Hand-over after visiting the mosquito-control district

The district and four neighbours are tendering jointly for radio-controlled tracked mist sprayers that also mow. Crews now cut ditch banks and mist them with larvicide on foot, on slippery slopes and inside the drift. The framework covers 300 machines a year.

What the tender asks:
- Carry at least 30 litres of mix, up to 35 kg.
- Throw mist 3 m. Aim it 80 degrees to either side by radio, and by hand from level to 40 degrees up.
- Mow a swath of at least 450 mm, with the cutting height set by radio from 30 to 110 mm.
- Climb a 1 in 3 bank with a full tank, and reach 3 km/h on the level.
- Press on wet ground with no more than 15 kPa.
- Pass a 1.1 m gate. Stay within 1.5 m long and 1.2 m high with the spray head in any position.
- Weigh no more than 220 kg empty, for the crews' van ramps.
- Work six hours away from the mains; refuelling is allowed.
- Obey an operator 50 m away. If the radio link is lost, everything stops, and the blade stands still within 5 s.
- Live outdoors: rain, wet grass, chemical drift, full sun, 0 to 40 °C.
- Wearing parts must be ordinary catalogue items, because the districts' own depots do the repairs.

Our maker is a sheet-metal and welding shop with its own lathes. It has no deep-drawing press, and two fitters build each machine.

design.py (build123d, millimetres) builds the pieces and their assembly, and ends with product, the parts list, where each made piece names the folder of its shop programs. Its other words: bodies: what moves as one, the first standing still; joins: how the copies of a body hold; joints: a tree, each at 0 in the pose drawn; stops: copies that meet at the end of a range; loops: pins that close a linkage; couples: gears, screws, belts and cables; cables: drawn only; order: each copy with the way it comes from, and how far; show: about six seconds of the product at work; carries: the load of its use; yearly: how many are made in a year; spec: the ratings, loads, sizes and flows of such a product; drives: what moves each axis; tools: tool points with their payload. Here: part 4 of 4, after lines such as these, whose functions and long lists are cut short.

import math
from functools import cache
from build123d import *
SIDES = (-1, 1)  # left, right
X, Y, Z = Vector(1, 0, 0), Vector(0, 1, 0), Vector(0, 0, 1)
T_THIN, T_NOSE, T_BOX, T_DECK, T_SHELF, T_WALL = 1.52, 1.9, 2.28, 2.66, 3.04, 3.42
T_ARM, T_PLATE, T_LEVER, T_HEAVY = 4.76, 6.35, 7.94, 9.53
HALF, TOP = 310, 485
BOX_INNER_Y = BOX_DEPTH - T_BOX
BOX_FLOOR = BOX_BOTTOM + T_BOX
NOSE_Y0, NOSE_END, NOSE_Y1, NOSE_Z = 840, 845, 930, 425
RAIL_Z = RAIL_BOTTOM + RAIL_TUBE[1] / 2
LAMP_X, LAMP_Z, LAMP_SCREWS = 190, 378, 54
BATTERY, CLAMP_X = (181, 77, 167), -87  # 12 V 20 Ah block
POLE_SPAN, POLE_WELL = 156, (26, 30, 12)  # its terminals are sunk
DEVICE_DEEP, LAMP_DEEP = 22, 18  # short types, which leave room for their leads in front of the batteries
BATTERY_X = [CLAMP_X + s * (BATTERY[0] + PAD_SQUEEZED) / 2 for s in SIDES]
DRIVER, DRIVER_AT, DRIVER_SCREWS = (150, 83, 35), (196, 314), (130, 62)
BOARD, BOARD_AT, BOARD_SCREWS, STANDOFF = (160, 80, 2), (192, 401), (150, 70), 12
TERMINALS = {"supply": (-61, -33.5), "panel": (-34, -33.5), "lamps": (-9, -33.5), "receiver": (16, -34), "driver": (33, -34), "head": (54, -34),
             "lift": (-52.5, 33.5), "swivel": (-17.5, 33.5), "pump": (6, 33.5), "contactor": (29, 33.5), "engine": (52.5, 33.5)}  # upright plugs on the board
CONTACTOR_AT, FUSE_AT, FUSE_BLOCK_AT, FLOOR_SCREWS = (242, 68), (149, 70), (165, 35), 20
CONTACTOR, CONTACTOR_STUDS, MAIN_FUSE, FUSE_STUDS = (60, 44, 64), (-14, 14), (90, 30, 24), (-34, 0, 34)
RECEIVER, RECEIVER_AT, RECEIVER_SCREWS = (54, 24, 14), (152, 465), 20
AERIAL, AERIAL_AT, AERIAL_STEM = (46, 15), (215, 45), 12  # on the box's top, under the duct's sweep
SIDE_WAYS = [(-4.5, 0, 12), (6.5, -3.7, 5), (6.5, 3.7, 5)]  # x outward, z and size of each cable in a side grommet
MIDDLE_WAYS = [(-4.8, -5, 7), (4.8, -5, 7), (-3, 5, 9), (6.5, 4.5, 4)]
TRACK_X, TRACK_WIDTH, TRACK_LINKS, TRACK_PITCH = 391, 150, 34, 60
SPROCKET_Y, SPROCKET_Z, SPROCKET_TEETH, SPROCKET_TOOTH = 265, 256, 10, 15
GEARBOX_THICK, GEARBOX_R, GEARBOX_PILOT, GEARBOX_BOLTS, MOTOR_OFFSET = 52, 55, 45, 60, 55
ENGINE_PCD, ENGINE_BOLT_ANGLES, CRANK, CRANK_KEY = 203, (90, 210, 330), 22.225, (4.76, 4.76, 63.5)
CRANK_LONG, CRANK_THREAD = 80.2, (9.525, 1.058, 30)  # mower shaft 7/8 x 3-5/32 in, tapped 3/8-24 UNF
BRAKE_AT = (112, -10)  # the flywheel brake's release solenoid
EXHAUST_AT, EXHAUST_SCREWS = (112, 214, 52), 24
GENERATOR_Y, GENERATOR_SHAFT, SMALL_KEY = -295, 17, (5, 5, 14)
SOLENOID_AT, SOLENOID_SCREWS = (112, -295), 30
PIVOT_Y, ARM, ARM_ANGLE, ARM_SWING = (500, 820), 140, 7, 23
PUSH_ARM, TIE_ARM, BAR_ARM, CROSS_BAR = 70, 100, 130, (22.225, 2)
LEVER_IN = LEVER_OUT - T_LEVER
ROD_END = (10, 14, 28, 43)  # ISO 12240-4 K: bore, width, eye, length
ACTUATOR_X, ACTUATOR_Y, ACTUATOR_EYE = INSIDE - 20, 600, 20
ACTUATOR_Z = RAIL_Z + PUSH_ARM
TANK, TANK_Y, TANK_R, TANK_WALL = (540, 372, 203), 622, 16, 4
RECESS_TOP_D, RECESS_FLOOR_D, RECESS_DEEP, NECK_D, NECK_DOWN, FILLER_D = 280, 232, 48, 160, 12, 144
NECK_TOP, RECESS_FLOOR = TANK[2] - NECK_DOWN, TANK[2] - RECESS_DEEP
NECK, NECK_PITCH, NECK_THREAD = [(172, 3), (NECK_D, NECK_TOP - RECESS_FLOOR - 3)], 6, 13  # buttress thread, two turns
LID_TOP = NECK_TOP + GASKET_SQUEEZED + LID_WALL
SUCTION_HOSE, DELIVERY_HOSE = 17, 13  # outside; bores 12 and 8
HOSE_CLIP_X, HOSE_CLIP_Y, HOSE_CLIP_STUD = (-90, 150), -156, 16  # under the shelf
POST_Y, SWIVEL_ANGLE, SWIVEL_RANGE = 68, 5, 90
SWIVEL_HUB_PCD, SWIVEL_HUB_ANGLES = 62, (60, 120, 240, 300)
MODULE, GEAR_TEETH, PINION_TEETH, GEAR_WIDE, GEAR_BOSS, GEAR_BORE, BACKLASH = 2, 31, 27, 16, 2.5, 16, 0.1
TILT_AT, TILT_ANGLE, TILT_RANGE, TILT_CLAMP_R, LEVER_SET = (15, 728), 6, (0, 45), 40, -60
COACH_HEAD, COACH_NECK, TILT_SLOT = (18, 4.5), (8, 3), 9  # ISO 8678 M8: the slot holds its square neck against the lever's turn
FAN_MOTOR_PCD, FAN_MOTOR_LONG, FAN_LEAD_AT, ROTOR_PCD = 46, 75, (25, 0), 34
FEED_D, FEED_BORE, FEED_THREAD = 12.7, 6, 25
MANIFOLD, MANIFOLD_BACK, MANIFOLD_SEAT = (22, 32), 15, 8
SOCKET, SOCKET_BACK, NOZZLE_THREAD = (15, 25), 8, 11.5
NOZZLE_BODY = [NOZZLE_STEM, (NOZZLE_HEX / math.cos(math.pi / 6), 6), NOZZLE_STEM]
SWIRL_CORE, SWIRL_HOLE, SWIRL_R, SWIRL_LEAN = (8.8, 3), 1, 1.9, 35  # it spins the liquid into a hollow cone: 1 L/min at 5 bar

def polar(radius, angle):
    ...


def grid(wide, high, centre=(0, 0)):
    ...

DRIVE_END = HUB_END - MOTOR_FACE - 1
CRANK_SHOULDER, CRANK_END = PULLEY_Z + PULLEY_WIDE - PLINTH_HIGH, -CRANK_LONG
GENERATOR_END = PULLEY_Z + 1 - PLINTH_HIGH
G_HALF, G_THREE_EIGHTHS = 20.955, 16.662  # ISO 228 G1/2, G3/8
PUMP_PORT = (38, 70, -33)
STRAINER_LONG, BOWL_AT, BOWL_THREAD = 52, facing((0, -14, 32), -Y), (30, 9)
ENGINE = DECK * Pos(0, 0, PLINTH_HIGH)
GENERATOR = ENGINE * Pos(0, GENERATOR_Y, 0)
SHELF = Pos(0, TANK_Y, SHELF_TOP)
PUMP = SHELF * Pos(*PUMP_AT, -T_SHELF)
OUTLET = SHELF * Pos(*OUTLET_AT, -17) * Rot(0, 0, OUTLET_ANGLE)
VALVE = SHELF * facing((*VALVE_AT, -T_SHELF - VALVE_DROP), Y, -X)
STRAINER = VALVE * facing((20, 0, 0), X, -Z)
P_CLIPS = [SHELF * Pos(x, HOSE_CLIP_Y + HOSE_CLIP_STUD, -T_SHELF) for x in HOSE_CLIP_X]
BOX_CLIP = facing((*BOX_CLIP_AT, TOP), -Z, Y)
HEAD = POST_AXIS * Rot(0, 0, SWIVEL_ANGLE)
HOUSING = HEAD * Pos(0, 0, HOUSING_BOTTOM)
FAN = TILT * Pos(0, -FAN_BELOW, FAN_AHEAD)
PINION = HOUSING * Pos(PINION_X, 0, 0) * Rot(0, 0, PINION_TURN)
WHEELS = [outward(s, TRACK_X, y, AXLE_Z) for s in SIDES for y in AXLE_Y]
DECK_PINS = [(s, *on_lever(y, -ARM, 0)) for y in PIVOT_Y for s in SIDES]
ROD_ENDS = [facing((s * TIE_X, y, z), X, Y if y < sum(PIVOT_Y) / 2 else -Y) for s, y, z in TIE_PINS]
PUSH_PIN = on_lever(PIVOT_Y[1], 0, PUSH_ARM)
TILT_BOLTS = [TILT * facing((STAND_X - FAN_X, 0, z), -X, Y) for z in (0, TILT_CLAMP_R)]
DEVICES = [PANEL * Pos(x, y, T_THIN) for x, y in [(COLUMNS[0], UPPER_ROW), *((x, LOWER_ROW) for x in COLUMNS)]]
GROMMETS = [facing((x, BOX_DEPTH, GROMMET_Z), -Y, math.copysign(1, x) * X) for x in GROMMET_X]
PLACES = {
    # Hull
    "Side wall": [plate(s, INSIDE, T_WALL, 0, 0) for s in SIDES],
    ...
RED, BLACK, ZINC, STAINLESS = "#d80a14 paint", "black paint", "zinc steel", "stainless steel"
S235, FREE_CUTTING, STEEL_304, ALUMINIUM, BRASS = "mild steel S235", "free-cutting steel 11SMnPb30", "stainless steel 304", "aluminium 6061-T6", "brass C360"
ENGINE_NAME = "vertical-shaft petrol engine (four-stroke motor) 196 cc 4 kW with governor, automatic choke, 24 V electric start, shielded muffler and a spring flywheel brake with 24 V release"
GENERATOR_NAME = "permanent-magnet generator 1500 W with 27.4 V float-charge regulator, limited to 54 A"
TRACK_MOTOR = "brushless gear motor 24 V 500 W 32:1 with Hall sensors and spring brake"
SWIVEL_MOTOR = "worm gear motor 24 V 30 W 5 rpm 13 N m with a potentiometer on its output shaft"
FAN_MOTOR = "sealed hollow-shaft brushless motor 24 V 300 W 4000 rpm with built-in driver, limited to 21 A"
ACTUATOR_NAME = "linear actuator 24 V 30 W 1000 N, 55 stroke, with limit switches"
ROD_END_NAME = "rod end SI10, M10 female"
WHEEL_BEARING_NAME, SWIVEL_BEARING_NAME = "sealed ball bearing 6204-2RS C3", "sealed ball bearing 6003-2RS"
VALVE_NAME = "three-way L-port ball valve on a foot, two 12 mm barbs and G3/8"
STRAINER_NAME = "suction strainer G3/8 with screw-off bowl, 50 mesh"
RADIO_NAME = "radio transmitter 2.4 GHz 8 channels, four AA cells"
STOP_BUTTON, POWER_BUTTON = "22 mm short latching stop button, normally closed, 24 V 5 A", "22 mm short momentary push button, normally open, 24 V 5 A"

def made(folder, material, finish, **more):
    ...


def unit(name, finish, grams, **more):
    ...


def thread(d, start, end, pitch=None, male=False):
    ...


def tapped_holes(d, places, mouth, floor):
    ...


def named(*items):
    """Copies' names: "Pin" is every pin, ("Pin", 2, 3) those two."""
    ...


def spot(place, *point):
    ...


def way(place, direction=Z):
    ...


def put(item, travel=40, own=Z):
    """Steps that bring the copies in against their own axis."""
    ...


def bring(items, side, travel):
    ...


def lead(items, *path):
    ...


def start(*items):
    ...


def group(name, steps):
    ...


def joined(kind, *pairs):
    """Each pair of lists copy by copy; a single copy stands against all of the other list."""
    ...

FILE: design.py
def hinge(name, on, moves, place, axis=Z, **more):
    return {"name": name, "type": "hinge", "on": on, "moves": moves, "at": spot(place), "axis": way(place, axis), **more}


def actuator_length(angle):
    y, z = polar(PUSH_ARM, 90 - angle)
    return math.dist((PIVOT_Y[1] + y, RAIL_Z + z), (ACTUATOR_Y, ACTUATOR_Z))


DEVICE_THREAD = [thread(22, (0, 0, -16), (0, 0, 0), 1, True)]
FLOOR_THREADS = tapped_holes(5, [(s * FLOOR_SCREWS, 0) for s in SIDES], 0, 10)
HANDS = [(1, -1, "left"), (2, 1, "right")]
WHEEL_NAMES = [f"{hand} {wheel}" for _, _, hand in HANDS for wheel in ("rear idler", "roller", "front idler")]
STROKE = [round(actuator_length(a) - actuator_length(ARM_ANGLE), 1) for a in (-ARM_SWING, ARM_SWING)]
ENGINE_PARTS = ("Engine block", "Engine shroud", "Recoil starter", "Fuel cap", "Oil cap", "Air filter", "Muffler", "Engine brake")
RADIO_PARTS = ("Transmitter", "Transmitter fascia", "Gimbal", "Stick")

bodies = {
    "hull": named("Box shell"),
    **{f"{hand} sprocket": named(("Track motor shaft", n), ("Drive key", n), ("Sprocket hub", n), ("Sprocket", n), ("Sprocket bolt", *range(4 * n - 3, 4 * n + 1)), ("End washer", n), ("End bolt", n)) for n, _, hand in HANDS},
    **{name: named(("Idler", k), ("Wheel bearing outer", 2 * k - 1, 2 * k)) for k, name in enumerate(WHEEL_NAMES, 1)},
    "rocker": named("Front lever", "Cross bar", "Bar plug", ("Bush", 3, 4, 7, 8), "Rod stud", ("E-clip", 11, 12), *[(name, 3, 4) for name in ("Stud nut", "Rod end ball", "Tie washer", "Tie bolt", "Tie nut")]),
    **{f"{hand} lever": named(("Bush", n, n + 4), *[(name, n) for name in ("Rear lever", "Rod end ball", "Tie washer", "Tie bolt", "Tie nut")]) for n, _, hand in HANDS},
    **{f"{hand} tie rod": named(("Tie rod", n), ("Rod end", n, n + 2), ("Tie rod nut", n, n + 2)) for n, _, hand in HANDS},
    **{f"{hand} actuator": named(("Actuator", n)) for n, _, hand in HANDS},
    **{f"{hand} actuator rod": named(("Actuator rod", n)) for n, _, hand in HANDS},
    "deck": named("Deck", "Hanger", "Deck pin", ("E-clip", 5, 6, 7, 8), "Plinth", "Plinth bolt", "Plinth nut", "Generator cover", "Cover bolt", "Cover nut",
                  "Rod lug", "Chain rod", "Chain", "Chain spacer", "End spacer", "Chain nut",
                  "Foot bar", "Front flap", "Flap strip", "Flap bolt", "Flap nut", "Tailpipe", "Exhaust flange", "Exhaust screw",
                  *ENGINE_PARTS, "Engine bolt", "Generator", "Generator washer", "Generator bolt", "Nut bar", "Belt", "Solenoid", "Solenoid screw", "Solenoid nut"),
    "blade": named("Crankshaft", "Crank key", "Crank pulley", "Blade adapter", "Blade", ("End washer", 3), "Blade bolt", "Blade drive bolt"),
    "generator rotor": named("Generator shaft", "Generator key", "Generator pulley", "Wide washer", "Pulley bolt"),
    "valve plug": named("Valve plug"),
    "head": named("Swivel hub", "Swivel bearing outer", "Swivel housing", "Hub screw", "Swivel motor", "Swivel motor screw", "Tube plug", "Tilt stand", "Stand screw"),
    "pinion": named("Pinion", "Swivel motor shaft", "Pinion key", "Set screw"),
    "fan": named("Tilt arm", "Tilt washer", "Tilt bolt", "Coach bolt", "Tilt nut", "Clamp lever", "Duct", "Fan motor", "Fan motor screw", "Feed pipe", "Feed nut", "Hose elbow", ("Delivery clip", 2),
                 "Manifold hub", "Spray arm", "Mouth guard", "Nozzle socket", "Nozzle seal", "Nozzle body", "Swirl core", "Nozzle cap"),
    "rotor": named("Rotor", "Fan motor bell", "Rotor washer", "Rotor screw"),
}

joins = [
    # Screws in tapped holes and clinch nuts go in with medium thread locker, and pipe threads with sealant; neither is listed
    # MIG fillets and stitches on the steel; TIG on manifold and tailpipe; the tank's boss and neck are spin-welded
    *joined("weld", *[("Side wall", name) for name in ("Motor doubler", "Frame rail", "Top rail", "Rear leg", "Wall strut", "Box shell", "Front cross member", "Rear cross member", "Nose")],
            ("Box shell", "Box post"), ("Box shell", "Box rail"), ("Box rail", "Panel frame"), ("Box post", "Panel frame"), ("Frame rail", "Actuator lug"), ("Frame rail", "Front cross member"),
            ("Frame rail", "Motor doubler"), ("Box shell", "Motor doubler"), ("Deck", "Foot bar"), ("Exhaust flange", "Tailpipe"), ("Shelf", "Tank stop"),
            ("Frame rail", "Wall strut"), ("Track beam", "Bulkhead"), ("Track beam", "Tension lug"), ("Deck", "Hanger"), ("Deck", "Rod lug"), ("Front lever", "Cross bar"), ("Post flange", "Post"),
            ("Manifold hub", "Feed pipe"), ("Manifold hub", "Spray arm"), ("Spray arm", "Nozzle socket"), ("Spray arm", "Mouth guard"), ("Tank", "Tank boss"), ("Tank", "Filler neck")),
    *joined("press", ("Idler", "Wheel bearing outer"), ("Swivel hub", "Swivel bearing outer"), ("Rear lever", ("Bush", 1, 2)), ("Rear lever", ("Bush", 5, 6)), ("Front lever", ("Bush", 3, 4)), ("Front lever", ("Bush", 7, 8)),
            ("Strap", "Strap stud"), ("Shelf", "Pump stud"), ("Shelf", "Valve stud"), ("Shelf", ("Clip stud", 1, 2)), ("Box shell", ("Clip stud", 3)), ("Box shell", "Standoff"), ("Swivel housing", "Tube plug"), ("Cross bar", "Bar plug"),
            ("Battery clamp", "Clamp nut"), ("Side wall", "Shelf nut"), ("Nose", "Lamp nut"), ("Plinth", "Cover nut"), ("Plinth", "Solenoid nut")),
    *joined("glue", ("Battery clamp", "Clamp pad"), (("Battery", 1), "Battery pad"), ("Side wall", "Vent mat")),
    *joined("snap", ("Panel", "Rocker switch"), ("Panel", "Voltmeter"), ("Box shell", "Grommet"), ("Box shell", "Middle grommet"), ("Tank", "Breather"),
            ("Pivot pin", ("E-clip", 1, 2, 3, 4)), ("Deck pin", ("E-clip", 5, 6, 7, 8)), ("Case stud", ("E-clip", 9, 10)), ("Rod stud", ("E-clip", 11, 12))),
    *joined("rests", ("Transmitter", "Lid")),
]

joints = [
    *[hinge(f"{hand} track", "hull", f"{hand} sprocket", Pos(s * TRACK_X, SPROCKET_Y, SPROCKET_Z), -X) for _, s, hand in HANDS],
    *[hinge(name, "hull", name, Pos(w.position), -X) for name, w in zip(WHEEL_NAMES, WHEELS)],
    hinge("deck lift", "hull", "rocker", Pos(0, PIVOT_Y[1], RAIL_Z), -X),
    hinge("deck hangers", "rocker", "deck", Pos(0, *DECK_PINS[2][1:]), -X),
    *[hinge(f"{hand} lever", "hull", f"{hand} lever", Pos(s * LEVER_IN, PIVOT_Y[0], RAIL_Z), -X) for _, s, hand in HANDS],
    *[hinge(f"{hand} tie rod", "rocker", f"{hand} tie rod", ROD_ENDS[n + 1]) for n, _, hand in HANDS],
    *[hinge(f"{hand} actuator eye", "hull", f"{hand} actuator", PLACES["Actuator"][n - 1]) for n, _, hand in HANDS],
    *[hinge(f"{hand} lift", f"{hand} actuator", f"{hand} actuator rod", PLACES["Actuator"][n - 1], X, type="slide", range=STROKE) for n, _, hand in HANDS],
    hinge("blade", "deck", "blade", ENGINE, -Z),
    hinge("generator", "deck", "generator rotor", GENERATOR, -Z),
    hinge("valve", "hull", "valve plug", VALVE, -Z, range=[0, 180], holds_by=["Valve-1", "Valve plug-1"]),  # spray, shut at 90, drain
    hinge("swivel", "hull", "head", HOUSING, range=[-SWIVEL_RANGE - SWIVEL_ANGLE, SWIVEL_RANGE - SWIVEL_ANGLE]),
    hinge("swivel pinion", "head", "pinion", PINION),
    hinge("tilt", "head", "fan", TILT_BOLTS[0], range=[a - TILT_ANGLE for a in TILT_RANGE], holds_by=["Tilt stand-1", "Tilt arm-1"]),
    hinge("fan", "fan", "rotor", FAN, -Z),
]

loops = [loop for n, s, hand in HANDS for loop in (
    {"between": [f"{hand} lever", "deck"], "at": [s * LEVER_IN, *DECK_PINS[0][1:]], "axis": [1, 0, 0]},
    {"between": [f"{hand} tie rod", f"{hand} lever"], "at": spot(ROD_ENDS[n - 1]), "axis": [1, 0, 0]},
    {"between": [f"{hand} actuator rod", "rocker"], "at": [s * ACTUATOR_X, *PUSH_PIN], "axis": [1, 0, 0]})]

couples = [
    *[{"follows": name, "drive": f"{hand} track", "between": [f"Idler-{k}", f"Sprocket-{n}"], "belt": f"Track-{n}"} for k, name in enumerate(WHEEL_NAMES, 1) for n, _, hand in HANDS if hand in name],
    {"follows": "generator", "drive": "blade", "between": ["Generator pulley-1", "Crank pulley-1"], "belt": "Belt-1"},
    {"follows": "swivel pinion", "drive": "swivel", "ratio": GEAR_TEETH / PINION_TEETH, "between": ["Pinion-1", "Post gear-1"]},
]

drives = [
    # 500 W at 3000 rpm is 1.6 N m; 32:1 at 88%
    *[{"joint": f"{hand} track", "by": named(("Track motor", n), ("Track motor shaft", n)), "rated": 45, "peak": 110, "speed": 560, "brake": True} for n, _, hand in HANDS],
    *[{"joint": f"{hand} lift", "by": named(("Actuator", n), ("Actuator rod", n)), "rated": 1000, "peak": 1500, "speed": 5, "brake": True} for n, _, hand in HANDS],
    {"joint": "swivel", "by": ["Swivel motor-1", "Swivel motor shaft-1"], "rated": 14, "peak": 22, "speed": 26, "brake": True},
    # The flywheel brake's 6 N m and the engine's drag stop the blade in 2 s
    {"joint": "blade", "by": ["Engine block-1", "Crankshaft-1"], "rated": 13, "peak": 14, "speed": 16800, "brake": True},
    # 300 W at 4000 rpm is 0.72 N m; the rotor takes 0.5 to 0.65 there
    {"joint": "fan", "by": ["Fan motor-1", "Fan motor bell-1"], "rated": 0.72, "peak": 1, "speed": 24000, "brake": False},
]

# Supply rails:
#   battery rail, 24 V 150 A: two 12 V 20 Ah batteries in series behind the 150 A fuse, on 25 mm2; all motors at their peak take 142 A
#   engine rail, 24 V 80 A: batteries through the 80 A fuse to starter and generator, on 16 mm2; the regulator holds their float voltage of 27.4 V, at which they limit their own current
#   drive rail, 24 V 150 A: battery rail through the 200 A contactor; its coil is fed by relay K6
#   board rail, 24 V 15 A: battery rail through the 20 A blade fuse and the board's own 15 A; it gives 11 A at most, and takes the charging port's 5 A
#   run rail, 24 V 2 A: board rail through a 3 A fuse, the stop button (latching, normally closed) and relay K9, which holds itself in across the green button;
#     it feeds every coil, the lamps and the logic's 5 V 0.2 A. After a stop, nothing starts until the green button is pressed and the sticks are centred
# Track motors (24 A, 55 peak), their Hall sensors and brakes: track driver, one cable each with 3 x 6 mm2; brakes close when the drive rail drops
# Track driver: two speed pulses and their returns from the board, on a 5-way plug; the receiver's plug has 3 ways and the head's 4
# Fan motor (15 A, 21 peak): drive rail through the 25 A blade fuse, with its speed pulse from the board, in the head's cable
# Swivel motor (2 A): relays K3, K4 and a 3 A fuse; its potentiometer tells the controller where the head stands, also at power-up
# Lift actuators (2 x 1.5 A): relays K1, K2; pump (3.5 A): K5; starter solenoid: K7; headlamps: rocker switch
# Engine brake's release (0.4 A): K8; without current, or with its lead broken, the spring brakes the flywheel and earths the ignition
# Leads end in coded plugs on the board, and in ring lugs on the studs. They are tied to the rails; the ties aren't drawn
def cable(d, finish, *corners):
    """It runs straight from corner to corner, and rounds each at three diameters. A corner is (x, y, z) on the hull, or (body, point)."""
    bodies, at = zip(*[(p[0], Vector(*p[1])) if isinstance(p[0], str) else ("hull", Vector(*p)) for p in corners])
    ways = [(b - a).normalized() for a, b in zip(at, at[1:])]
    through = [(bodies[0], at[0], ways[0])]
    for body, p, a, b in zip(bodies[1:], at[1:], ways, ways[1:]):
        half = math.radians(a.get_angle(b)) / 2
        tangent = 3 * d * math.tan(half)
        crown = (body, p + (b - a) * tangent / (2 + 2 * math.cos(half)), (a + b).normalized())
        through += [(body, p - a * tangent, a), crown, (body, p + b * tangent, b)] if tangent > 2 else [crown]
    return {"d": d, "finish": finish, "through": [[body, list(p), list(way)] for body, p, way in through + [(bodies[-1], at[-1], ways[-1])]]}


def through_wall(k, n):
    """Straight through a grommet's way, out of the box."""
    x, y, d = (MIDDLE_WAYS if k == 1 else SIDE_WAYS)[n]
    return [spot(GROMMETS[k], x, y, z) for z in (3 * d + 6, T_BOX / 2, -3 * d - 4)]


def on(body, place, *points):
    return [(body, spot(place, *p)) for p in points]


def at_board(name, pole=0, out=38):
    """From the board, straight up through a plug."""
    x, z = TERMINALS[name]
    return [(BOARD_AT[0] + x + 2.54 * pole, BOARD_FACE - high, BOARD_AT[1] + z) for high in (0, out)]


def at_driver(x, out):
    return [(DRIVER_AT[0] + x, DRIVER_FACE - high, DRIVER_AT[1] + 32) for high in (0, out)]


def behind(place, deep, side=0):
    return [spot(place, 0, side, -deep - z) for z in (0, 13)]


PLUS, MINUS, HOSE = "red rubber", "black rubber", "#a81018 rubber"
POLE = [(x + s * POLE_SPAN / 2, BOX_INNER_Y - BATTERY[1] / 2, BOX_FLOOR + BATTERY[2] - 2) for x in BATTERY_X for s in SIDES]
ENGINE_STUD, BATTERY_STUD, DRIVE_STUD = [(FUSE_AT[0] + x, FUSE_AT[1], BOX_FLOOR + MAIN_FUSE[2] + 10) for x in FUSE_STUDS]
CONTACTOR_STUD = [(CONTACTOR_AT[0] + x, CONTACTOR_AT[1], BOX_FLOOR + CONTACTOR[2] + 10) for x in CONTACTOR_STUDS]
DRIVER_FACE, BOARD_FACE = BOX_INNER_Y - DRIVER[2], BOX_INNER_Y - STANDOFF + T_BOX - BOARD[2]
FUSE_IN, FUSE_OUT = ([(FUSE_BLOCK_AT[0] + 12 * k, FUSE_BLOCK_AT[1] + s * 9, BOX_FLOOR + 20) for k in SIDES] for s in (1, -1))
MINUS_POST, PLUS_POST = ((DRIVER_AT[0] + x, DRIVER_FACE - 1, DRIVER_AT[1] + 32) for x in (-20, 66))
HEAD_LOOM, PANEL_LOOM = (175, 45, 420), (60, 18, 388)
MOTOR_TOP = (209, SPROCKET_Y, SPROCKET_Z + MOTOR_OFFSET + 50)
HOSE_LOOP = [(-266, 476, 442), (-238, 436, 432), (-198, 436, 434), (-146, 466, 477)]
cables = [
    # Battery and drive rails
    cable(9, MINUS, POLE[1], POLE[2]),
    cable(9, PLUS, POLE[3], (108, 49, 457), (116, 50, 340), BATTERY_STUD),
    cable(9, PLUS, DRIVE_STUD, (199, 68, 337), CONTACTOR_STUD[0]),
    cable(9, PLUS, CONTACTOR_STUD[1], PLUS_POST),
    cable(9, MINUS, POLE[0], (-245, 43, 459), (125, 27, 445), (170, 45, 354), MINUS_POST),
    cable(4, PLUS, DRIVE_STUD, (161, 51, 298), FUSE_IN[0]),
    cable(4, PLUS, CONTACTOR_STUD[1], (245, 40, 339), (191, 40, 299), FUSE_IN[1]),
    cable(4, PLUS, FUSE_OUT[0], (140, 29, 320), (129, 61, 351), *at_board("supply", -1)[::-1]),
    cable(4, MINUS, MINUS_POST, (160, 80, 352), *at_board("supply", 1)[::-1]),
    *[cable(2.5, colour, *at_board("contactor", s), (284 - 2 * s, 72 + 2 * s, 400 + 2 * s), (288, CONTACTOR_AT[1] + 4 * s, BOX_FLOOR + 50), (CONTACTOR_AT[0] + CONTACTOR[0] / 2, CONTACTOR_AT[1] + 4 * s, BOX_FLOOR + 50))
      for s, colour in zip(SIDES, (PLUS, MINUS))],
    cable(4, MINUS, *at_board("driver"), *at_driver(6, 16)[::-1]),
    # Receiver and aerial
    cable(3, MINUS, *at_board("receiver", out=30), (192, 88, 439), (195, 117, 464), (RECEIVER_AT[0] + RECEIVER[0] / 2, BOX_INNER_Y - 7, RECEIVER_AT[1])),
    cable(3, MINUS, (*AERIAL_AT, TOP - AERIAL_STEM), (211, 49, 459), (169, 98, 469), (RECEIVER_AT[0] + 12, BOX_INNER_Y - RECEIVER[2], RECEIVER_AT[1])),
    # Panel: one loom on one plug, with a loop that lets the panel come out 300 mm
    cable(7, MINUS, *at_board("panel", out=50), (131, 22, 356), (-72, 41, 350), (-73, 18, 389), PANEL_LOOM),
    cable(3, MINUS, *behind(DEVICES[0], LAMP_DEEP), (30, 34, 403), PANEL_LOOM),
    cable(3, PLUS, *behind(DEVICES[1], DEVICE_DEEP, -4), (37, 34, 326), (54, 18, 345), PANEL_LOOM),

    cable(3, MINUS, *behind(DEVICES[1], DEVICE_DEEP, 4), (30, 36, 338), (44, 18, 352), PANEL_LOOM),
    cable(4, MINUS, *behind(DEVICES[2], DEVICE_DEEP), (68, 44, 333), PANEL_LOOM),
    cable(4, MINUS, *behind(DEVICES[3], DEVICE_DEEP), (211, 45, 373), (168, 13, 379), PANEL_LOOM),
    cable(3, MINUS, *behind(PLACES["Rocker switch"][0], 17), (74, 32, 402), PANEL_LOOM),
    cable(3, MINUS, *behind(PLACES["Voltmeter"][0], 20), (192, 35, 389), (151, 13, 391), PANEL_LOOM),
    # Track motors
    cable(12, MINUS, *at_driver(-54, 40), (138, 57, 460), (-216, 46, 445), *through_wall(0, 0), (-212, 257, 416), (-MOTOR_TOP[0], *MOTOR_TOP[1:])),
    cable(12, MINUS, *at_driver(46, 40), (239, 47, 435), *through_wall(2, 0), (212, 251, 411), MOTOR_TOP),
    # Lift, pump and lamps, along the side rails
    cable(5, MINUS, *at_board("lift", -1), (101, 69, 449), (30, 74, 464), (-199, 72, 471), (-228, 81, 471), *through_wall(0, 1), (-300, 299, 400), (-287, 540, 381),
          *on("left actuator", PLACES["Actuator"][0], (-15, 37, 0), (17, 40, 0))),
    cable(5, MINUS, *at_board("lift", 1), (190, 66, 445), (235, 83, 445), *through_wall(2, 1), (288, 300, 374), (288, 540, 380), *on("right actuator", PLACES["Actuator"][1], (-15, 37, 0), (17, 40, 0))),
    cable(5, PLUS, *at_board("pump"), (169, 62, 470), (60, 67, 477), (-60, 60, 472), (-241, 55, 470), *through_wall(0, 2), (-255, 330, 427), (-225, 460, 407), *on("hull", PUMP, (-1, -110, -34), (0, -78, -33))),
    cable(5, MINUS, *at_board("lamps"), (227, 69, 410), (247, 76, 461), *through_wall(2, 2), (274, 280, 470), (274, 835, 470), (274, 905, 424), (LAMP_X + 8, 905, 385), (LAMP_X, NOSE_Y1, LAMP_Z + 1)),
    cable(3, MINUS, *[(s * LAMP_X, y, LAMP_Z - 2) for s in SIDES for y in (NOSE_Y1, NOSE_Y1 - 16)[::-s]]),
    # Deck: generator, starter and brake, in bows that let the deck rise and fall
    cable(7, PLUS, ENGINE_STUD, (106, 77, 340), (109, 78, 445), (66, 74, 452), *through_wall(1, 0), (19, 157, 429), (-88, 146, 411),
          *on("deck", GENERATOR, (-70, -87, 160), (-15, -59, 148), (-10, -24, 144))),
    cable(7, MINUS, MINUS_POST, (152, 79, 359), (107, 91, 355), (107, 93, 448), *through_wall(1, 1), (50, 151, 413), (-57, 148, 400),
          *on("deck", GENERATOR, (-38, -69, 169), (8, -57, 154), (10, -24, 144))),
    cable(7, PLUS, *on("deck", GENERATOR, (30, 0, 144), (103, -10, 141), (SOLENOID_AT[0], -11, 68))),
    cable(7, PLUS, *on("deck", ENGINE, (SOLENOID_AT[0], SOLENOID_AT[1] + 11, 68), (107, -269, 93), (59, -201, 85), (-111, -120, 70), (-112, -18, 70))),
    cable(7, MINUS, *on("deck", ENGINE, (-30, GENERATOR_Y, 144), (-90, -287, 141), (-84, -200, 62), (-36, -98, 50))),
    cable(4, MINUS, *at_board("engine"), (201, 93, 448), (120, 90, 470), *through_wall(1, 3), (190, 149, 424), (175, 147, 341),
          *on("deck", GENERATOR, (117, -83, 119), (112, -52, 42), (SOLENOID_AT[0], -19, 40))),
    cable(3, MINUS, *on("deck", ENGINE, (SOLENOID_AT[0], SOLENOID_AT[1] + 19, 40), (112, -240, 45), (112, -160, 79), (BRAKE_AT[0], BRAKE_AT[1] - 19, 80))),
    # Head: swivel motor and fan, in a bow before the post; the signals, the swivel's leads and the fan's return join that cable in the box
    cable(3, MINUS, *at_board("head"), (205, 56, 394), HEAD_LOOM),
    cable(4, MINUS, *at_board("swivel"), HEAD_LOOM),
    cable(4, MINUS, MINUS_POST, (184, 62, 353), HEAD_LOOM),
    cable(9, MINUS, FUSE_OUT[1], (182, 33, 370), HEAD_LOOM, (159, 44, 470), (69, 47, 470), *through_wall(1, 2), (40, 250, 490), (35, 225, 595),
          *on("head", HOUSING, (75, 62, -62), (124, 51, -22), (125, 18, -19))),
    cable(6, MINUS, *on("head", HOUSING, (160, -18, -19), (175, -56, -25), (229, -32, -36), (228, 17, 27)),
          *on("fan", FAN, (*FAN_LEAD_AT, -T_LEVER - 24), (*FAN_LEAD_AT, T_NOSE))),
    # Suction hoses, and the delivery hose, which stays under the duct's sweep as far as the post
    cable(SUCTION_HOSE, "clear", *on("hull", OUTLET, *[(x, 0, -11) for x in (18, 66)]), (123, 638, 474), *on("hull", VALVE, *[(0, 0, z) for z in (94, 20)])),
    cable(SUCTION_HOSE, "clear", *on("hull", STRAINER, *[(0, 0, STRAINER_LONG + z) for z in (1, 32)]), (89, 513, 465), (-55, 519, 469),
          *on("hull", PUMP, *[(PUMP_PORT[0] + x, *PUMP_PORT[1:]) for x in (84, 2)])),
    cable(DELIVERY_HOSE, HOSE, *on("hull", PUMP, *[(-PUMP_PORT[0] - x, *PUMP_PORT[1:]) for x in (2, 48)]), *HOSE_LOOP,
          *[spot(clip, 0, -HOSE_CLIP_STUD, -8) for clip in P_CLIPS], (249, 465, 467), (247, 371, 456), (219, 280, 472),
          *[spot(BOX_CLIP, y, -HOSE_CLIP_STUD, -8) for y in (60, 0, -30)],
          *on("head", HOUSING, (60, -110, -150), (160, -115, -125), (160, -40, -60)), *on("fan", FAN, *[(0, y, -5 - FEED_THREAD) for y in (-46, -10)])),
]

order = [
    # The hull is welded in a jig and coated
    *start("Box shell"), *bring("Box rail", -Y, 40), *bring("Box post", -Y, 40), *bring("Panel frame", -Y, 30), *bring("Rear cross member", -Z, 40),
    *[step for n, s, hand in HANDS for step in (
        *group(f"{hand} side", [*start(("Side wall", n)), *put(("Shelf nut", 3 * n - 2, 3 * n - 1, 3 * n), 10), *bring(("Frame rail", n), -s * X, 50), *bring(("Top rail", n), -s * X, 50),
                                *bring(("Rear leg", n), -s * X, 50), *bring(("Wall strut", 2 * n - 1, 2 * n), -s * X, 50), *bring(("Actuator lug", n), -s * X, 30), *bring(("Motor doubler", n), -s * X, 50)]),
        *bring([f"@{hand} side"], s * X, 80))],
    *bring("Front cross member", Y, 60), *bring("Nose", Y, 100), *put("Standoff", 20, -Z), *put("Lamp nut", 10), *lead(("Clip stud", 3), -Z * 60, -Y * 130),
    # Swivel post and electrics
    *group("post", [*start("Post flange"), *put("Post", 20)]), *bring(["@post"], Z, 20), *put("Flange washer", 10), *put("Flange bolt", 25), *lead("Flange nut", -Z * 60, -Y * 130),
    *put("Aerial", 20), *lead("Aerial nut", -Z * 40, -Y * 70), *[step for n, s, _ in HANDS for step in lead(("Vent mat", n), -s * X * 50, -Y * 130)],
    *put("Grommet", 20, -Z), *put("Middle grommet", 20, -Z), *lead("Receiver", -Y * 20, -Z * 60, -Y * 120), *put("Receiver screw", 12),
    *group("padded battery", [*start(("Battery", 1)), *put("Battery pad", 10)]), *lead(["@padded battery"], X * 60, Z * 25.5, -Y * 140),
    *lead(("Battery", 2), -Y * 18, X * 112, Z * 25.5, -Y * 126),
    *group("clamp", [*start("Battery clamp"), *put("Clamp nut", 10), *put("Clamp pad", 10)]), *lead(["@clamp"], -Y * 82, X * 30, -Y * 60), *put("Clamp bolt", 20),
    *lead("Track driver", -Y * 20, Z * 40, -Y * 120), *put("Driver screw", 15), *put("Control board", 130), *put("Board screw", 10),
    *lead("Contactor", Z * 45, -Y * 100), *lead("Main fuse", Z * 45, -Y * 100), *lead("Fuse block", Z * 45, -Y * 70), *put("Floor screw", 15),
    *group("panel", [*start("Panel"), *put("Panel lamp"), *put("Charging port"), *bring(named("Stop button", "Stop button cap"), -Y, 40), *bring(named("Power button", "Power button cap"), -Y, 40),
                     *put("Panel nut"), *put("Rocker switch", 25), *put("Voltmeter", 25)]),
    *put("Panel gasket", 30), *bring(["@panel"], -Y, 60), *put("Panel screw", 15), *put("Headlamp", 20), *put("Lamp screw", 15),
    # Track drives
    *[step for n, s, hand in HANDS for step in lead(named(("Track motor", n), ("Track motor shaft", n)), -s * X * 125, Z * 300)], *put("Motor washer", 10), *put("Motor bolt", 30),
    *put("Drive key", 10), *put("Sprocket hub", 60), *put("Sprocket", 20), *put("Sprocket bolt", 25), *put(("End washer", 1, 2), 10), *put("End bolt", 30),
    # Deck lift
    *group("rocker", [*start("Cross bar"), *bring(("Front lever", 1), -X, 20), *bring(("Front lever", 2), X, 20), *put(("Bush", 3, 4, 7, 8), 15), *put("Bar plug", 15)]),
    *bring(["@rocker"], -Z, 400),
    *[step for n, s, hand in HANDS for step in (*group(f"{hand} lever", [*start(("Rear lever", n)), *put(("Bush", n, n + 4), 15)]), *bring([f"@{hand} lever"], -Z, 350))],
    *bring("Lever spacer", -Z, 60), *put("Pivot pin", 70, -Z), *put(("E-clip", 1, 2, 3, 4), 20, Y), *put("Case stud", 80), *put("Rod stud", 80), *put("Stud nut", 60),
    *[step for n, s, hand in HANDS for step in bring(named(("Actuator", n), ("Actuator rod", n)), s * X, 60)], *put(("E-clip", 9, 10, 11, 12), 20, Y), *put("Tie washer", 60),
    *[step for n, s, hand in HANDS for step in (
        *group(f"{hand} tie rod", [*start(("Tie rod", n)), *put(("Tie rod nut", n, n + 2), 30, -Z), *bring(named(("Rod end", n), ("Rod end ball", n)), -Y, 25), *bring(named(("Rod end", n + 2), ("Rod end ball", n + 2)), Y, 25)]),
        *bring([f"@{hand} tie rod"], -s * X, 30))],
    *put("Tie bolt", 45), *put(("Tie nut", 3, 4), 70), *[step for n, s, _ in HANDS for step in lead(("Tie nut", n), s * X * 17, Z * 30, -s * X * 60)],
    # Running gear
    *[step for k, name in enumerate(WHEEL_NAMES, 1) for step in group(name, [
        *start(("Idler", k)), *bring(named(("Wheel bearing inner", 2 * k - 1), ("Wheel bearing outer", 2 * k - 1)), way(WHEELS[k - 1], -Z), 20), *put(("Bearing spacer", k), 30),
        *bring(named(("Wheel bearing inner", 2 * k), ("Wheel bearing outer", 2 * k)), way(WHEELS[k - 1]), 20), *put(("Axle", k), 70, -Z), *put(("Axle spacer", k), 30)])],
    *[step for n, s, hand in HANDS for lugs in [range(4 * n - 3, 4 * n + 1)] for step in (
        *group(f"{hand} beam", [*start(("Track beam", n)), *bring(("Bulkhead", 2 * n - 1, 2 * n), -Z, 80), *put(("Tension lug", *lugs), 20, X), *put(("Tension nut", *lugs), 10), *put(("Tension bolt", *lugs), 85)]),
        *bring([f"@{hand} beam"], s * X, 140))],
    *put("Beam bolt", 25), *put("Beam nut", 18), *[step for name in WHEEL_NAMES for step in bring([f"@{name}"], -Z, 120)],
    *put("Axle washer", 10), *put("Axle bolt", 30), *put("Tension collar", 25), *put("Collar bolt", 45),
    # The deck is built aside and raised into the hull
    *group("power unit", [
        *start("Plinth"), *put("Cover nut", 10), *put("Solenoid nut", 10), *bring(named(*ENGINE_PARTS, "Crankshaft"), Z, 120), *put("Engine bolt", 25), *put("Crank key", 10), *put("Crank pulley", 110, -Z),
        *group("generator", [*start("Generator", "Generator shaft"), *put("Generator key", 10), *put("Generator pulley", 30, -Z), *put("Wide washer", 10), *put("Pulley bolt", 20)]),
        *bring(["@generator"], Z, 50), *put("Nut bar", 15), *put("Generator washer", 10), *put("Generator bolt", 30),
        {"put": ["Belt-1"], "in_place": "wound"},  # the belt is endless: it is slipped over both pulleys while the generator is slid in
        *put("Solenoid", 20), *put("Solenoid screw", 12),
        *group("tailpipe", [*start("Tailpipe"), *put("Exhaust flange", 15, -Z)]), *bring(["@tailpipe"], Y, 20), *put("Exhaust screw", 20)]),
    *group("deck", [
        *start("Deck"), *bring("Hanger", Z, 20), *bring("Rod lug", -Z, 60), *bring("Foot bar", -Z, 30), *bring(["@power unit"], Z, 90), *put("Plinth bolt", 25), *put("Plinth nut", 15), *put("Generator cover", 240), *put("Cover bolt", 15),
        *put("Blade adapter", 80, -Z), *put("Blade", 30, -Z), *put("Blade drive bolt", 20), *put(("End washer", 3), 10), *put("Blade bolt", 40),
        *bring("Chain", -Z, 60), *bring("Chain spacer", Y, 30), *bring("End spacer", Y, 30), *put("Chain rod", 560), *put("Chain nut", 20),
        *put("Front flap", 20), *put("Flap strip", 20), *put("Flap bolt", 25), *put("Flap nut", 15)]),
    *bring(["@deck"], -Z, 420), *put("Deck pin", 30, -Z), *put(("E-clip", 5, 6, 7, 8), 20, Y),
    *[{"put": [track], "in_place": "wound"} for track in named("Track")],  # the tracks are endless: they are levered on while the idlers are slid in
    # Tank and pump
    *group("tank", [*start("Tank"), *put("Tank boss", 20, -Z), *put("Breather", 12), *put("Filler neck", 50)]),
    *[step for n, _, hand in HANDS for step in group(f"{hand} strap", [*start(("Strap", n)), *put(("Strap stud", 2 * n - 1, 2 * n), 25, -Z), *put(("Strap washer", 2 * n - 1, 2 * n), 25),
                                                                         *put(("Eye bolt", 2 * n - 1, 2 * n), 20), *put(("Strap nut", 2 * n - 1, 2 * n), 12), *put(("Eye nut", 2 * n - 1, 2 * n), 30, -Z)])],
    *group("shelf", [*start("Shelf"), *bring("Tank stop", Z, 20), *put("Pump stud", 20, -Z), *put("Valve stud", 20, -Z), *put(("Clip stud", 1, 2), 20, -Z), *bring("Pump", -Z, 20), *put("Pump nut", 15),
                     *group("valve", [*start("Valve", "Valve plug"), *bring(named("Strainer", "Strainer bowl"), -X, 15)]), *bring(["@valve"], -Z, 20), *put("Valve nut", 15),
                     *bring(["@tank"], Z, 40), *put("Outlet elbow", 20, -Z), *bring(["@left strap"], Z, 230), *bring(["@right strap"], Z, 230), *put("Draw nut", 20),
                     *put("Suction clip", 20), *put(("Delivery clip", 1), 20), *put(("P-clip", 1, 2), 15, -Z), *put(("Clip nut", 1, 2), 12)]),
    *bring(["@shelf"], Z, 130), *bring(("Shelf washer", 1, 2, 3, 4, 5, 6), -Z, 30), *put(("Shelf washer", 7, 8, 9, 10, 11, 12), 10), *put("Shelf bolt", 20), *put("Lid gasket", 10), *put("Lid", 40),
    *put(("P-clip", 3), 15, -Z), *put(("Clip nut", 3), 12),
    # Swivel and fan head
    *group("swivel hub", [*start("Swivel hub"), *bring(named(("Swivel bearing inner", 1), ("Swivel bearing outer", 1)), -Z, 15), *put("Swivel spacer", 45),
                          *bring(named(("Swivel bearing inner", 2), ("Swivel bearing outer", 2)), Z, 15)]),
    *bring(["@swivel hub"], Z, 75), *put("Post key", 10), *put("Post gear", 25), *put("Gear washer", 10), *put("Gear screw", 20), *bring("Swivel housing", way(HEAD, X), 80),
    *[step for k, a in enumerate(SWIVEL_HUB_ANGLES, 1) for step in lead(("Hub screw", k), -Z * 15, way(HEAD, Vector(polar(90, a))))],
    *put("Stop sleeve", 30), *put("Stop washer", 10), *put("Stop bolt", 40),
    *group("swivel motor", [*start("Swivel motor", "Swivel motor shaft"), *put("Pinion key", 10), *put("Pinion", 30), *put("Set screw", 12)]), *bring(["@swivel motor"], way(HEAD, X), 90),
    *put("Swivel motor screw", 45), *put("Tube plug", 10), *put("Tilt stand", 20), *put("Stand screw", 15),
    *group("manifold", [*start("Manifold hub"), *put("Feed pipe", 15, -Z), *put("Spray arm", 10), *put("Nozzle socket", 10, X), *put("Mouth guard", 20),
                        *put(("Nozzle seal", 1, 2, 3, 4), 10), *put("Nozzle body", 15), *put(("Nozzle seal", 5, 6, 7, 8), 15), *put("Swirl core", 10), *put("Nozzle cap", 18)]),
    *group("fan", [*start("Duct"), *bring(named("Fan motor", "Fan motor bell"), way(FAN), 185), *put("Tilt arm", 20, -Z), *put("Fan motor screw", 20), *put("Rotor", 110), *put("Rotor washer", 45), *put("Rotor screw", 45),
                   *bring(["@manifold"], way(FAN), 205), *put("Feed nut", 20), *put("Hose elbow", 15, -Z), *put(("Delivery clip", 2), 20)]),
    *bring(["@fan"], Z, 220), *put("Tilt washer", 10), *put("Tilt bolt", 30), *put("Coach bolt", 30), *put("Tilt nut", 15), *put("Clamp lever", 15),
    *bring(named(*RADIO_PARTS), Z, 20),
]

product = {
    "name": "Tracked mist sprayer",
    "yearly": 300,
    "pieces": {
        "Side wall": made("side_wall", S235, RED),
        "Motor doubler": made("motor_doubler", S235, RED),
        "Frame rail": made("frame_rail", S235, RED),
        "Top rail": made("top_rail", S235, RED),
        "Front cross member": made("front_cross_member", S235, RED),
        "Rear cross member": made("rear_cross_member", S235, RED),
        "Rear leg": made("rear_leg", S235, RED),
        "Wall strut": made("wall_strut", S235, RED),
        "Box shell": made("box_shell", S235, RED),
        "Box post": made("box_post", S235, RED),
        "Box rail": made("box_rail", S235, RED),
        "Panel frame": made("panel_frame", S235, RED),
        "Nose": made("nose", S235, RED),
        "Actuator lug": made("actuator_lug", S235, RED),
        "Headlamp": unit("LED lamp 24 V 5 W", "white plastic", 90),
        "Lamp screw": {"bought": "ISO7045 M4x10"},
        "Lamp nut": {"bought": "CLINCH M4"},
        "Panel": made("panel", "steel DC01", RED),
        "Panel gasket": made("panel_gasket", "foam", "black rubber"),
        "Vent mat": unit("self-adhesive filter foam mat 84 x 5", "black rubber", 1, material="foam"),
        "Panel screw": {"bought": "ISO7380 M5x10", "finish": ZINC},
        "Panel lamp": unit("22 mm low-profile LED pilot lamp 24 V 0.5 W with wire leads", "#f01018 plastic", 18, threads=DEVICE_THREAD),
        "Charging port": unit("22 mm short charging socket 24 V 5 A with cap and wire leads", "black plastic", 20, threads=DEVICE_THREAD),
        "Stop button": unit(STOP_BUTTON, "chrome", 40, threads=DEVICE_THREAD),
        "Stop button cap": unit(STOP_BUTTON, "#c81020 plastic", 3),
        "Power button": unit(POWER_BUTTON, "chrome", 40, threads=DEVICE_THREAD),
        "Power button cap": unit(POWER_BUTTON, "#0f7a4a plastic", 3),
        "Panel nut": unit("ring nut M22x1", "black plastic", 3, threads=[thread(22, (0, 0, 0), (0, 0, 6), 1)]),
        "Rocker switch": unit("snap-in rocker switch 24 V 6 A", "black plastic", 5),
        "Voltmeter": unit("snap-in panel voltmeter 24 V", "black plastic", 20),
        "Battery": unit("sealed lead-acid battery 12 V 20 Ah", "black plastic", 6000),
        "Battery clamp": made("battery_clamp", S235, BLACK),
        "Clamp pad": unit("self-adhesive EPDM foam strip 340 x 15 x 5", "black rubber", 4, material="foam"),
        "Battery pad": unit("self-adhesive EPDM foam strip 150 x 15 x 5", "black rubber", 2, material="foam"),
        "Clamp nut": {"bought": "CLINCH M6"},
        "Clamp bolt": {"bought": "ISO4017 M6x10"},
        "Track driver": unit("dual brushless motor driver 24 V 2 x 60 A with brake outputs", "aluminium", 600, threads=tapped_holes(4, grid(*DRIVER_SCREWS), 0, 10)),
        "Driver screw": {"bought": "ISO4762 M4x10"},
        "Standoff": {"bought": "STANDOFF M3x12"},
        "Control board": made("control_board", "FR4", "green"),
        "Board screw": {"bought": "ISO7045 M3x6"},
        "Contactor": unit("sealed DC contactor 24 V 200 A", "black plastic", 420, threads=FLOOR_THREADS),
        "Main fuse": unit("two-way bolt-down fuse holder with fuses 150 A and 80 A", "black plastic", 130, threads=FLOOR_THREADS),
        "Fuse block": unit("two-way blade fuse holder with fuses 20 A and 25 A", "black plastic", 45, threads=FLOOR_THREADS),
        "Floor screw": {"bought": "ISO7380 M5x10"},
        "Receiver": unit("radio receiver 2.4 GHz 8 channels 5 V with aerial socket", "black plastic", 22, threads=tapped_holes(4, [(s * RECEIVER_SCREWS, 0) for s in SIDES], 0, 10)),
        "Receiver screw": {"bought": "ISO7045 M4x8"},
        "Aerial": unit("screw-mount puck aerial 2.4 GHz, IP67, with coaxial lead", "black plastic", 35, threads=[thread(10, (0, 0, -AERIAL_STEM), (0, 0, 0), 1, True)]),
        "Aerial nut": {"bought": "ISO4035 M10x1"},
        "Grommet": unit("multi-cable sealing grommet 26 mm, for cables of 12, 5 and 5", "black rubber", 5, material="rubber EPDM"),
        "Middle grommet": unit("multi-cable sealing grommet 26 mm, for cables of 9, 7, 7 and 4", "black rubber", 5, material="rubber EPDM"),
        "Track": unit("rubber track belt 150 x 60 x 34 with steel cords and drive bars", "#2e2926 rubber", 9000, material="rubber NR"),
        "Track beam": made("track_beam", S235, RED),
        "Bulkhead": made("bulkhead", S235, RED),
        "Tension lug": made("tension_lug", S235, RED),
        "Beam bolt": {"bought": "ISO4017 M10x20"},
        "Beam nut": {"bought": "ISO7040 M10"},
        "Idler": made("idler", "PA6", "black plastic"),
        "Wheel bearing inner": unit(WHEEL_BEARING_NAME, "steel", 32),
        "Wheel bearing outer": unit(WHEEL_BEARING_NAME, "steel", 74),
        "Axle": made("axle", FREE_CUTTING, ZINC),
        "Bearing spacer": made("bearing_spacer", FREE_CUTTING, ZINC),
        "Axle spacer": made("axle_spacer", FREE_CUTTING, ZINC),
        "Tension collar": made("tension_collar", FREE_CUTTING, ZINC),
        "Axle washer": {"bought": "ISO7089 M10"},
        "Axle bolt": {"bought": "ISO4017 M10x25"},
        "Collar bolt": {"bought": "ISO4017 M10x40"},
        "Tension bolt": {"bought": "ISO4017 M10x80"},
        "Tension nut": {"bought": "ISO4032 M10"},
        "Track motor": unit(TRACK_MOTOR, "dark grey paint", 7300, threads=tapped_holes(8, grid(GEARBOX_BOLTS, GEARBOX_BOLTS), 0, -18)),
        "Track motor shaft": unit(TRACK_MOTOR, "steel", 700, threads=tapped_holes(10, [(0, 0)], DRIVE_END, DRIVE_END - 24)),
        "Motor washer": {"bought": "ISO7089 M8"},
        "Motor bolt": {"bought": "ISO4017 M8x25"},
        "Drive key": unit("parallel key DIN 6885 A 8x7x40", "steel", 17),
        "Sprocket hub": made("sprocket_hub", "steel C45", ZINC),
        "Sprocket": made("sprocket", "steel C45", BLACK),
        "Sprocket bolt": {"bought": "ISO4017 M8x20"},
        "End washer": made("end_washer", FREE_CUTTING, ZINC),
        "End bolt": {"bought": "ISO4017 M10x25"},
        "Deck": made("deck", S235, BLACK),
        "Hanger": made("hanger", S235, BLACK),
        "Rod lug": made("rod_lug", S235, BLACK),
        "Chain rod": {"bought": "ROD M6x550"},
        "Chain": unit("welded link chain 4 mm, two links", ZINC, 14),
        "Chain spacer": unit("nylon spacer sleeve 6.2 x 9 x 22", "black plastic", 1, material="PA6"),
        "End spacer": unit("nylon spacer sleeve 6.2 x 9 x 16", "black plastic", 1, material="PA6"),
        "Chain nut": {"bought": "ISO7040 M6"},
        "Foot bar": made("foot_bar", S235, BLACK),
        "Front flap": made("front_flap", "rubber NR", "black rubber"),
        "Flap strip": made("flap_strip", S235, BLACK),
        "Flap bolt": {"bought": "ISO4017 M6x20"},
        "Flap nut": {"bought": "ISO7040 M6"},
        "Plinth": made("plinth", S235, RED),
        "Plinth bolt": {"bought": "ISO4017 M8x20"},
        "Plinth nut": {"bought": "ISO7040 M8"},
        "Generator cover": made("generator_cover", S235, RED),
        "Cover bolt": {"bought": "ISO4017 M6x10"},
        "Cover nut": {"bought": "CLINCH M6"},
        "Engine block": unit(ENGINE_NAME, "aluminium", 10500, threads=tapped_holes(8, [polar(ENGINE_PCD / 2, a) for a in ENGINE_BOLT_ANGLES], 0, 20)),
        "Engine shroud": unit(ENGINE_NAME, "#d8141e plastic", 1200),
        "Recoil starter": unit(ENGINE_NAME, "black plastic", 600),
        "Fuel cap": unit(ENGINE_NAME, "black plastic", 40),
        "Oil cap": unit(ENGINE_NAME, "orange plastic", 20),
        "Air filter": unit(ENGINE_NAME, "black plastic", 500),
        "Muffler": unit(ENGINE_NAME, BLACK, 1000, threads=[thread(6, (EXHAUST_AT[0] + s * EXHAUST_SCREWS, *EXHAUST_AT[1:]), (EXHAUST_AT[0] + s * EXHAUST_SCREWS, EXHAUST_AT[1] - 12, EXHAUST_AT[2])) for s in SIDES]),
        "Engine brake": unit(ENGINE_NAME, ZINC, 350),
        "Tailpipe": made("tailpipe", STEEL_304, STAINLESS),
        "Exhaust flange": made("exhaust_flange", STEEL_304, STAINLESS),
        "Exhaust screw": {"bought": "ISO4762 M6x12"},
        "Crankshaft": unit(ENGINE_NAME, "steel", 700, threads=[thread(CRANK_THREAD[0], (0, 0, CRANK_END), (0, 0, CRANK_END + CRANK_THREAD[2]), CRANK_THREAD[1])]),
        "Engine bolt": {"bought": "ISO4017 M8x20"},
        "Crank key": unit("parallel key 3/16 x 3/16 x 2-1/2 in", "steel", 11),
        "Crank pulley": made("crank_pulley", ALUMINIUM, "aluminium"),
        "Blade adapter": made("blade_adapter", "steel C45", ZINC),
        "Blade": made("blade", "alloy steel 42CrMo4", "blackened steel"),
        "Blade bolt": unit("hexagon bolt 3/8-24 UNF x 1-1/2 in, grade 8", ZINC, 28, threads=[thread(CRANK_THREAD[0], (0, 0, -38.1), (0, 0, -2), CRANK_THREAD[1], True)]),
        "Blade drive bolt": {"bought": "ISO4017 M8x16"},
        "Generator": unit(GENERATOR_NAME, "aluminium", 4600),
        "Generator shaft": unit(GENERATOR_NAME, "steel", 330, threads=tapped_holes(6, [(0, 0)], GENERATOR_END, GENERATOR_END + 16)),
        "Generator washer": {"bought": "ISO7089 M8"},
        "Generator bolt": {"bought": "ISO4017 M8x25"},
        "Nut bar": made("nut_bar", S235, ZINC),
        "Generator key": unit("parallel key DIN 6885 A 5x5x14", "steel", 3),
        "Generator pulley": made("generator_pulley", ALUMINIUM, "aluminium"),
        "Wide washer": unit("mudguard washer 6.4 x 24 x 2", ZINC, 7),
        "Pulley bolt": {"bought": "ISO4017 M6x16"},
        "Belt": unit("raw-edge V-belt AX 32.5, 13 x 8, 825 inside", "black rubber", 95, material="rubber CR"),
        "Solenoid": unit("starter solenoid 24 V 100 A", ZINC, 180),
        "Solenoid screw": {"bought": "ISO4762 M5x8"},
        "Solenoid nut": {"bought": "CLINCH M5"},
        "Rear lever": made("rear_lever", S235, BLACK),
        "Front lever": made("front_lever", S235, BLACK),
        "Cross bar": made("cross_bar", S235, BLACK),
        "Bar plug": unit("round tube end plug 7/8 in", "black plastic", 2, material="LDPE"),
        "Bush": unit("flanged sintered bronze bush 12 x 16 x 10", "bronze", 10, material="sintered bronze"),
        "Lever spacer": made("lever_spacer", FREE_CUTTING, ZINC),
        "Pivot pin": made("pivot_pin", FREE_CUTTING, ZINC),
        "Deck pin": made("deck_pin", FREE_CUTTING, ZINC),
        "E-clip": {"bought": "DIN6799 9"},
        "Tie rod": {"bought": "ROD M10x270"},
        "Rod end": unit(ROD_END_NAME, ZINC, 60, threads=[thread(10, (ROD_END[3], 0, 0), (ROD_END[3] - 22, 0, 0))]),
        "Rod end ball": unit(ROD_END_NAME, "steel", 16),
        "Tie rod nut": {"bought": "ISO4035 M10"},
        "Tie washer": {"bought": "ISO7089 M10"},
        "Tie bolt": {"bought": "ISO4017 M10x40"},
        "Tie nut": {"bought": "ISO7040 M10"},
        "Case stud": made("case_stud", FREE_CUTTING, ZINC),
        "Rod stud": made("rod_stud", FREE_CUTTING, ZINC),
        "Stud nut": {"bought": "ISO7040 M10"},
        "Actuator": unit(ACTUATOR_NAME, "aluminium", 950),
        "Actuator rod": unit(ACTUATOR_NAME, "chrome", 150),
        "Shelf": made("shelf", S235, RED),
        "Tank stop": made("tank_stop", S235, RED),
        "Shelf washer": {"bought": "ISO7089 M6"},
        "Shelf bolt": {"bought": "ISO4017 M6x16"},
        "Shelf nut": {"bought": "CLINCH M6"},
        "Tank": made("tank", "HDPE", "#f6f0ea plastic"),
        "Filler neck": unit("spin-weld filler neck with 160 x 6 buttress thread", "#f6f0ea plastic", 140, material="HDPE", threads=[thread(NECK_D, (0, 0, RECESS_DEEP - NECK_DOWN), (0, 0, RECESS_DEEP - NECK_DOWN - NECK_THREAD), NECK_PITCH, True)]),
        "Lid gasket": unit("closed-cell EPDM foam lid gasket 158 x 146 x 3", "black rubber", 2, material="foam"),
        "Lid": unit("sprayer tank lid with 160 x 6 buttress thread", "#3040b8 plastic", 115, material="PP", threads=[thread(NECK_D, (0, 0, NECK_TOP - LID_TOP - NECK_THREAD), (0, 0, NECK_TOP - LID_TOP), NECK_PITCH)]),
        "Strap": made("strap", STEEL_304, STAINLESS),
        "Strap stud": {"bought": "STUD M6x20"},
        "Strap washer": {"bought": "ISO7089 M6"},
        "Eye bolt": unit("eye bolt DIN 444 LB M6x100", ZINC, 26, threads=[thread(6, (0, -100, 0), (0, -15, 0), male=True)]),
        "Strap nut": {"bought": "ISO7040 M6"},
        "Eye nut": {"bought": "ISO4032 M6"},
        "Draw nut": {"bought": "ISO7040 M6"},
        "Tank boss": unit("spin-weld tank boss G1/2", "white plastic", 10, material="HDPE", threads=[thread(G_HALF, (0, 0, -17), (0, 0, 0), 1.814)]),
        "Outlet elbow": unit("hose elbow G1/2 male, 12 mm barb", "black plastic", 16, material="PP", threads=[thread(G_HALF, (0, 0, 12), (0, 0, 0), 1.814, True)]),
        "Breather": unit("push-in tank vent, 8 mm hole, with two-way pressure relief valve", "white rubber", 2, material="rubber EPDM"),
        "Valve": unit(VALVE_NAME, "black plastic", 60, material="PP", threads=[thread(G_THREE_EIGHTHS, (31, 0, 0), (20, 0, 0), 1.337, True)]),
        "Valve plug": unit(VALVE_NAME, "red plastic", 12, material="PP"),
        "Valve stud": {"bought": "STUD M5x16", "material": STEEL_304, "finish": STAINLESS},
        "Valve nut": {"bought": "ISO7040 M5", "material": STEEL_304, "finish": STAINLESS},
        "Pump": unit("diaphragm pump 24 V 80 W, 5 L/min, 8 bar, with pressure switch and rubber feet", "black plastic", 1200),
        "Pump stud": {"bought": "STUD M5x16"},
        "Pump nut": {"bought": "ISO7040 M5"},
        "Strainer": unit(STRAINER_NAME, "black plastic", 35, material="PP", threads=[
            thread(G_THREE_EIGHTHS, (0, 0, 0), (0, 0, 12), 1.337), thread(BOWL_THREAD[0], spot(BOWL_AT, 0, 0, BOWL_THREAD[1]), spot(BOWL_AT, 0, 0, 0), 2, True)]),
        "Strainer bowl": unit(STRAINER_NAME, "clear", 20, material="PP", threads=[thread(BOWL_THREAD[0], (0, 0, 0), (0, 0, BOWL_THREAD[1] + 3), 2)]),
        "Suction clip": unit("worm-drive hose clip DIN 3017, 12 to 20", STAINLESS, 11),
        "Delivery clip": unit("worm-drive hose clip DIN 3017, 8 to 16", STAINLESS, 10),
        "P-clip": unit("rubber-lined P-clip DIN 3016, 13 mm", ZINC, 7),
        "Clip stud": {"bought": "STUD M5x12"},
        "Clip nut": {"bought": "ISO7040 M5"},
        "Transmitter": unit(RADIO_NAME, "#d4d2d4 plastic", 480),
        "Transmitter fascia": unit(RADIO_NAME, "black plastic", 30),
        "Gimbal": unit(RADIO_NAME, "black plastic", 15),
        "Stick": unit(RADIO_NAME, "gold", 4),
        "Post flange": made("post_flange", S235, BLACK),
        "Post": made("post", "structural steel S355", BLACK),
        "Flange washer": {"bought": "ISO7089 M8"},
        "Flange bolt": {"bought": "ISO4017 M8x20"},
        "Flange nut": {"bought": "ISO7040 M8"},
        "Swivel hub": made("swivel_hub", ALUMINIUM, "black anodised aluminium"),
        "Swivel bearing inner": unit(SWIVEL_BEARING_NAME, "steel", 12),
        "Swivel bearing outer": unit(SWIVEL_BEARING_NAME, "steel", 27),
        "Swivel spacer": made("swivel_spacer", FREE_CUTTING, ZINC),
        "Swivel housing": made("swivel_housing", S235, BLACK),
        "Hub screw": {"bought": "ISO4762 M5x10"},
        "Post key": unit("parallel key DIN 6885 A 5x5x14", "steel", 3),
        "Post gear": made("post_gear", "steel C45", "blackened steel"),
        "Gear washer": unit("large washer ISO 7093 M6", ZINC, 3),
        "Gear screw": {"bought": "ISO4762 M6x12"},
        "Stop sleeve": unit("steel spacer sleeve 6.4 x 10 x 16", ZINC, 5),
        "Stop washer": unit("large washer ISO 7093 M6", ZINC, 3),
        "Stop bolt": {"bought": "ISO4017 M6x30"},
        "Swivel motor": unit(SWIVEL_MOTOR, "dark grey paint", 620),
        "Swivel motor shaft": unit(SWIVEL_MOTOR, "steel", 40),
        "Swivel motor screw": {"bought": "ISO4762 M4x40"},
        "Pinion": made("pinion", "steel C45", "blackened steel"),
        "Pinion key": unit("parallel key DIN 6885 A 4x4x22", "steel", 3),
        "Set screw": {"bought": "ISO4026 M5x6"},
        "Tube plug": unit("tube end plug 4 x 1.5 in", "black plastic", 12, material="LDPE"),
        "Tilt stand": made("tilt_stand", STEEL_304, STAINLESS),
        "Stand screw": {"bought": "ISO4762 M5x10"},
        "Tilt washer": {"bought": "ISO7089 M8"},
        "Tilt bolt": {"bought": "ISO4017 M8x25"},
        "Coach bolt": unit("cup head bolt with short square neck ISO 8678 M8x25", "zinc steel", 15, threads=[thread(8, (0, 0, -COACH_NECK[1]), (0, 0, -25), male=True)]),
        "Tilt nut": {"bought": "ISO7040 M8"},
        "Clamp lever": unit("adjustable clamp lever 63 mm, M8 female", "black paint", 70, threads=[thread(8, (0, 0, 0), (0, 0, 14))]),
        "Tilt arm": made("tilt_arm", STEEL_304, STAINLESS),
        "Duct": made("duct", "aluminium 5052-H32", "#e2001c paint"),
        "Fan motor": unit(FAN_MOTOR, RED, 600, threads=tapped_holes(5, [polar(FAN_MOTOR_PCD / 2, 45 + 90 * k) for k in range(4)], T_NOSE, 10)),
        "Fan motor bell": unit(FAN_MOTOR, RED, 350, threads=tapped_holes(4, [polar(ROTOR_PCD / 2, 45 + 90 * k) for k in range(4)], FAN_MOTOR_LONG, FAN_MOTOR_LONG - 9)),
        "Fan motor screw": {"bought": "ISO4762 M5x16"},
        "Rotor": made("rotor", "PA6-GF30", "black plastic"),
        "Rotor washer": {"bought": "ISO7089 M4"},
        "Rotor screw": {"bought": "ISO4762 M4x12"},
        "Feed pipe": made("feed_pipe", STEEL_304, STAINLESS, threads=[thread(10, (0, 0, 0), (0, 0, FEED_THREAD - 3), 1, True)]),
        "Feed nut": {"bought": "ISO4035 M10x1"},
        "Hose elbow": unit("hose elbow M10x1 female, 8 mm barb", "brass", 35, material="brass CW617N", threads=[thread(10, (0, 0, 0), (0, 0, -11), 1)]),
        "Manifold hub": made("manifold_hub", STEEL_304, STAINLESS, threads=[thread(10, (0, 0, MANIFOLD[1]), (0, 0, MANIFOLD[1] - NOZZLE_THREAD), 1)]),
        "Spray arm": made("spray_arm", STEEL_304, STAINLESS),
        "Mouth guard": made("mouth_guard", STEEL_304, STAINLESS),
        "Nozzle socket": made("nozzle_socket", STEEL_304, STAINLESS, threads=[thread(10, (0, 0, SOCKET[1]), (0, 0, SOCKET[1] - NOZZLE_THREAD), 1)]),
        "Nozzle seal": unit("fibre sealing washer DIN 7603 A 10x14x1.5", "#8a4a30 plastic", 0.2),
        "Nozzle body": made("nozzle_body", BRASS, "brass", threads=[thread(10, (0, 0, z), (0, 0, abs(z - 10)), 1, True) for z in (0, 2 * NOZZLE_THREAD + NOZZLE_BODY[1][1])]),
        "Swirl core": made("swirl_core", BRASS, "brass"),
        "Nozzle cap": made("nozzle_cap", BRASS, "brass", threads=[thread(10, (0, 0, 0), (0, 0, NOZZLE_THREAD), 1)]),
    },
    "bodies": bodies,
    "joins": joins,
    "joints": joints,
    "loops": loops,

    "couples": couples,
    "drives": drives,
    "stops": [{"joint": "tilt", "at": a - TILT_ANGLE, "between": ["Coach bolt-1", "Tilt stand-1"]} for a in TILT_RANGE],
    "tools": [{"on": "Tank-1", "at": spot(SHELF, 0, 0, TANK[2] / 2), "payload_kg": 35}, {"on": "Nozzle cap-4", "at": spot(PLACES["Nozzle cap"][3], 0, 0, 28), "payload_kg": 0}],
    "cables": cables,
    "order": order,
    "show": [
        {"move": {"left track": 360, "right track": 360, "fan": 1440, "blade": 1080, "swivel": 60}, "seconds": 2},
        {"move": {"left lift": -32, "right lift": -32, "swivel": -80, "tilt": 25, "fan": 3240, "blade": 2520}, "seconds": 2.5},
        {"move": {"left lift": 0, "right lift": 0, "left track": 720, "right track": 0, "swivel": 0, "tilt": 0, "fan": 4680, "blade": 3600}, "seconds": 2},
    ],
    "carries": [{"on": ["Shelf-1"], "newtons": 390}],
    "spec": {
        "grams": 170000,
        "volts": 24,
        "loads": [{"in": "Tank-1", "bar": 0.02}, {"in": "Manifold hub-1", "bar": 8}],  # the tank is vented, and bears only the head of its water
        "flows": [
            {"of": "water", "bar": 0.02, "in": spot(VALVE, 0, 0, 40), "out": spot(STRAINER, 0, 0, STRAINER_LONG + 20), "open": {"valve": 0}, "shut": {"valve": 90}, "bore": 8},
            {"of": "water", "bar": 0.02, "in": spot(VALVE, 0, 0, 40), "out": spot(VALVE, -40, 0, 0), "open": {"valve": 180}, "shut": {"valve": 0}, "bore": 8},
            {"of": "water", "bar": 8, "in": spot(PLACES["Hose elbow"][0], 0, -26, -15), "out": spot(PLACES["Nozzle cap"][0], 0, 0, 27.5), "bore": SWIRL_HOLE},
        ],
    },
}
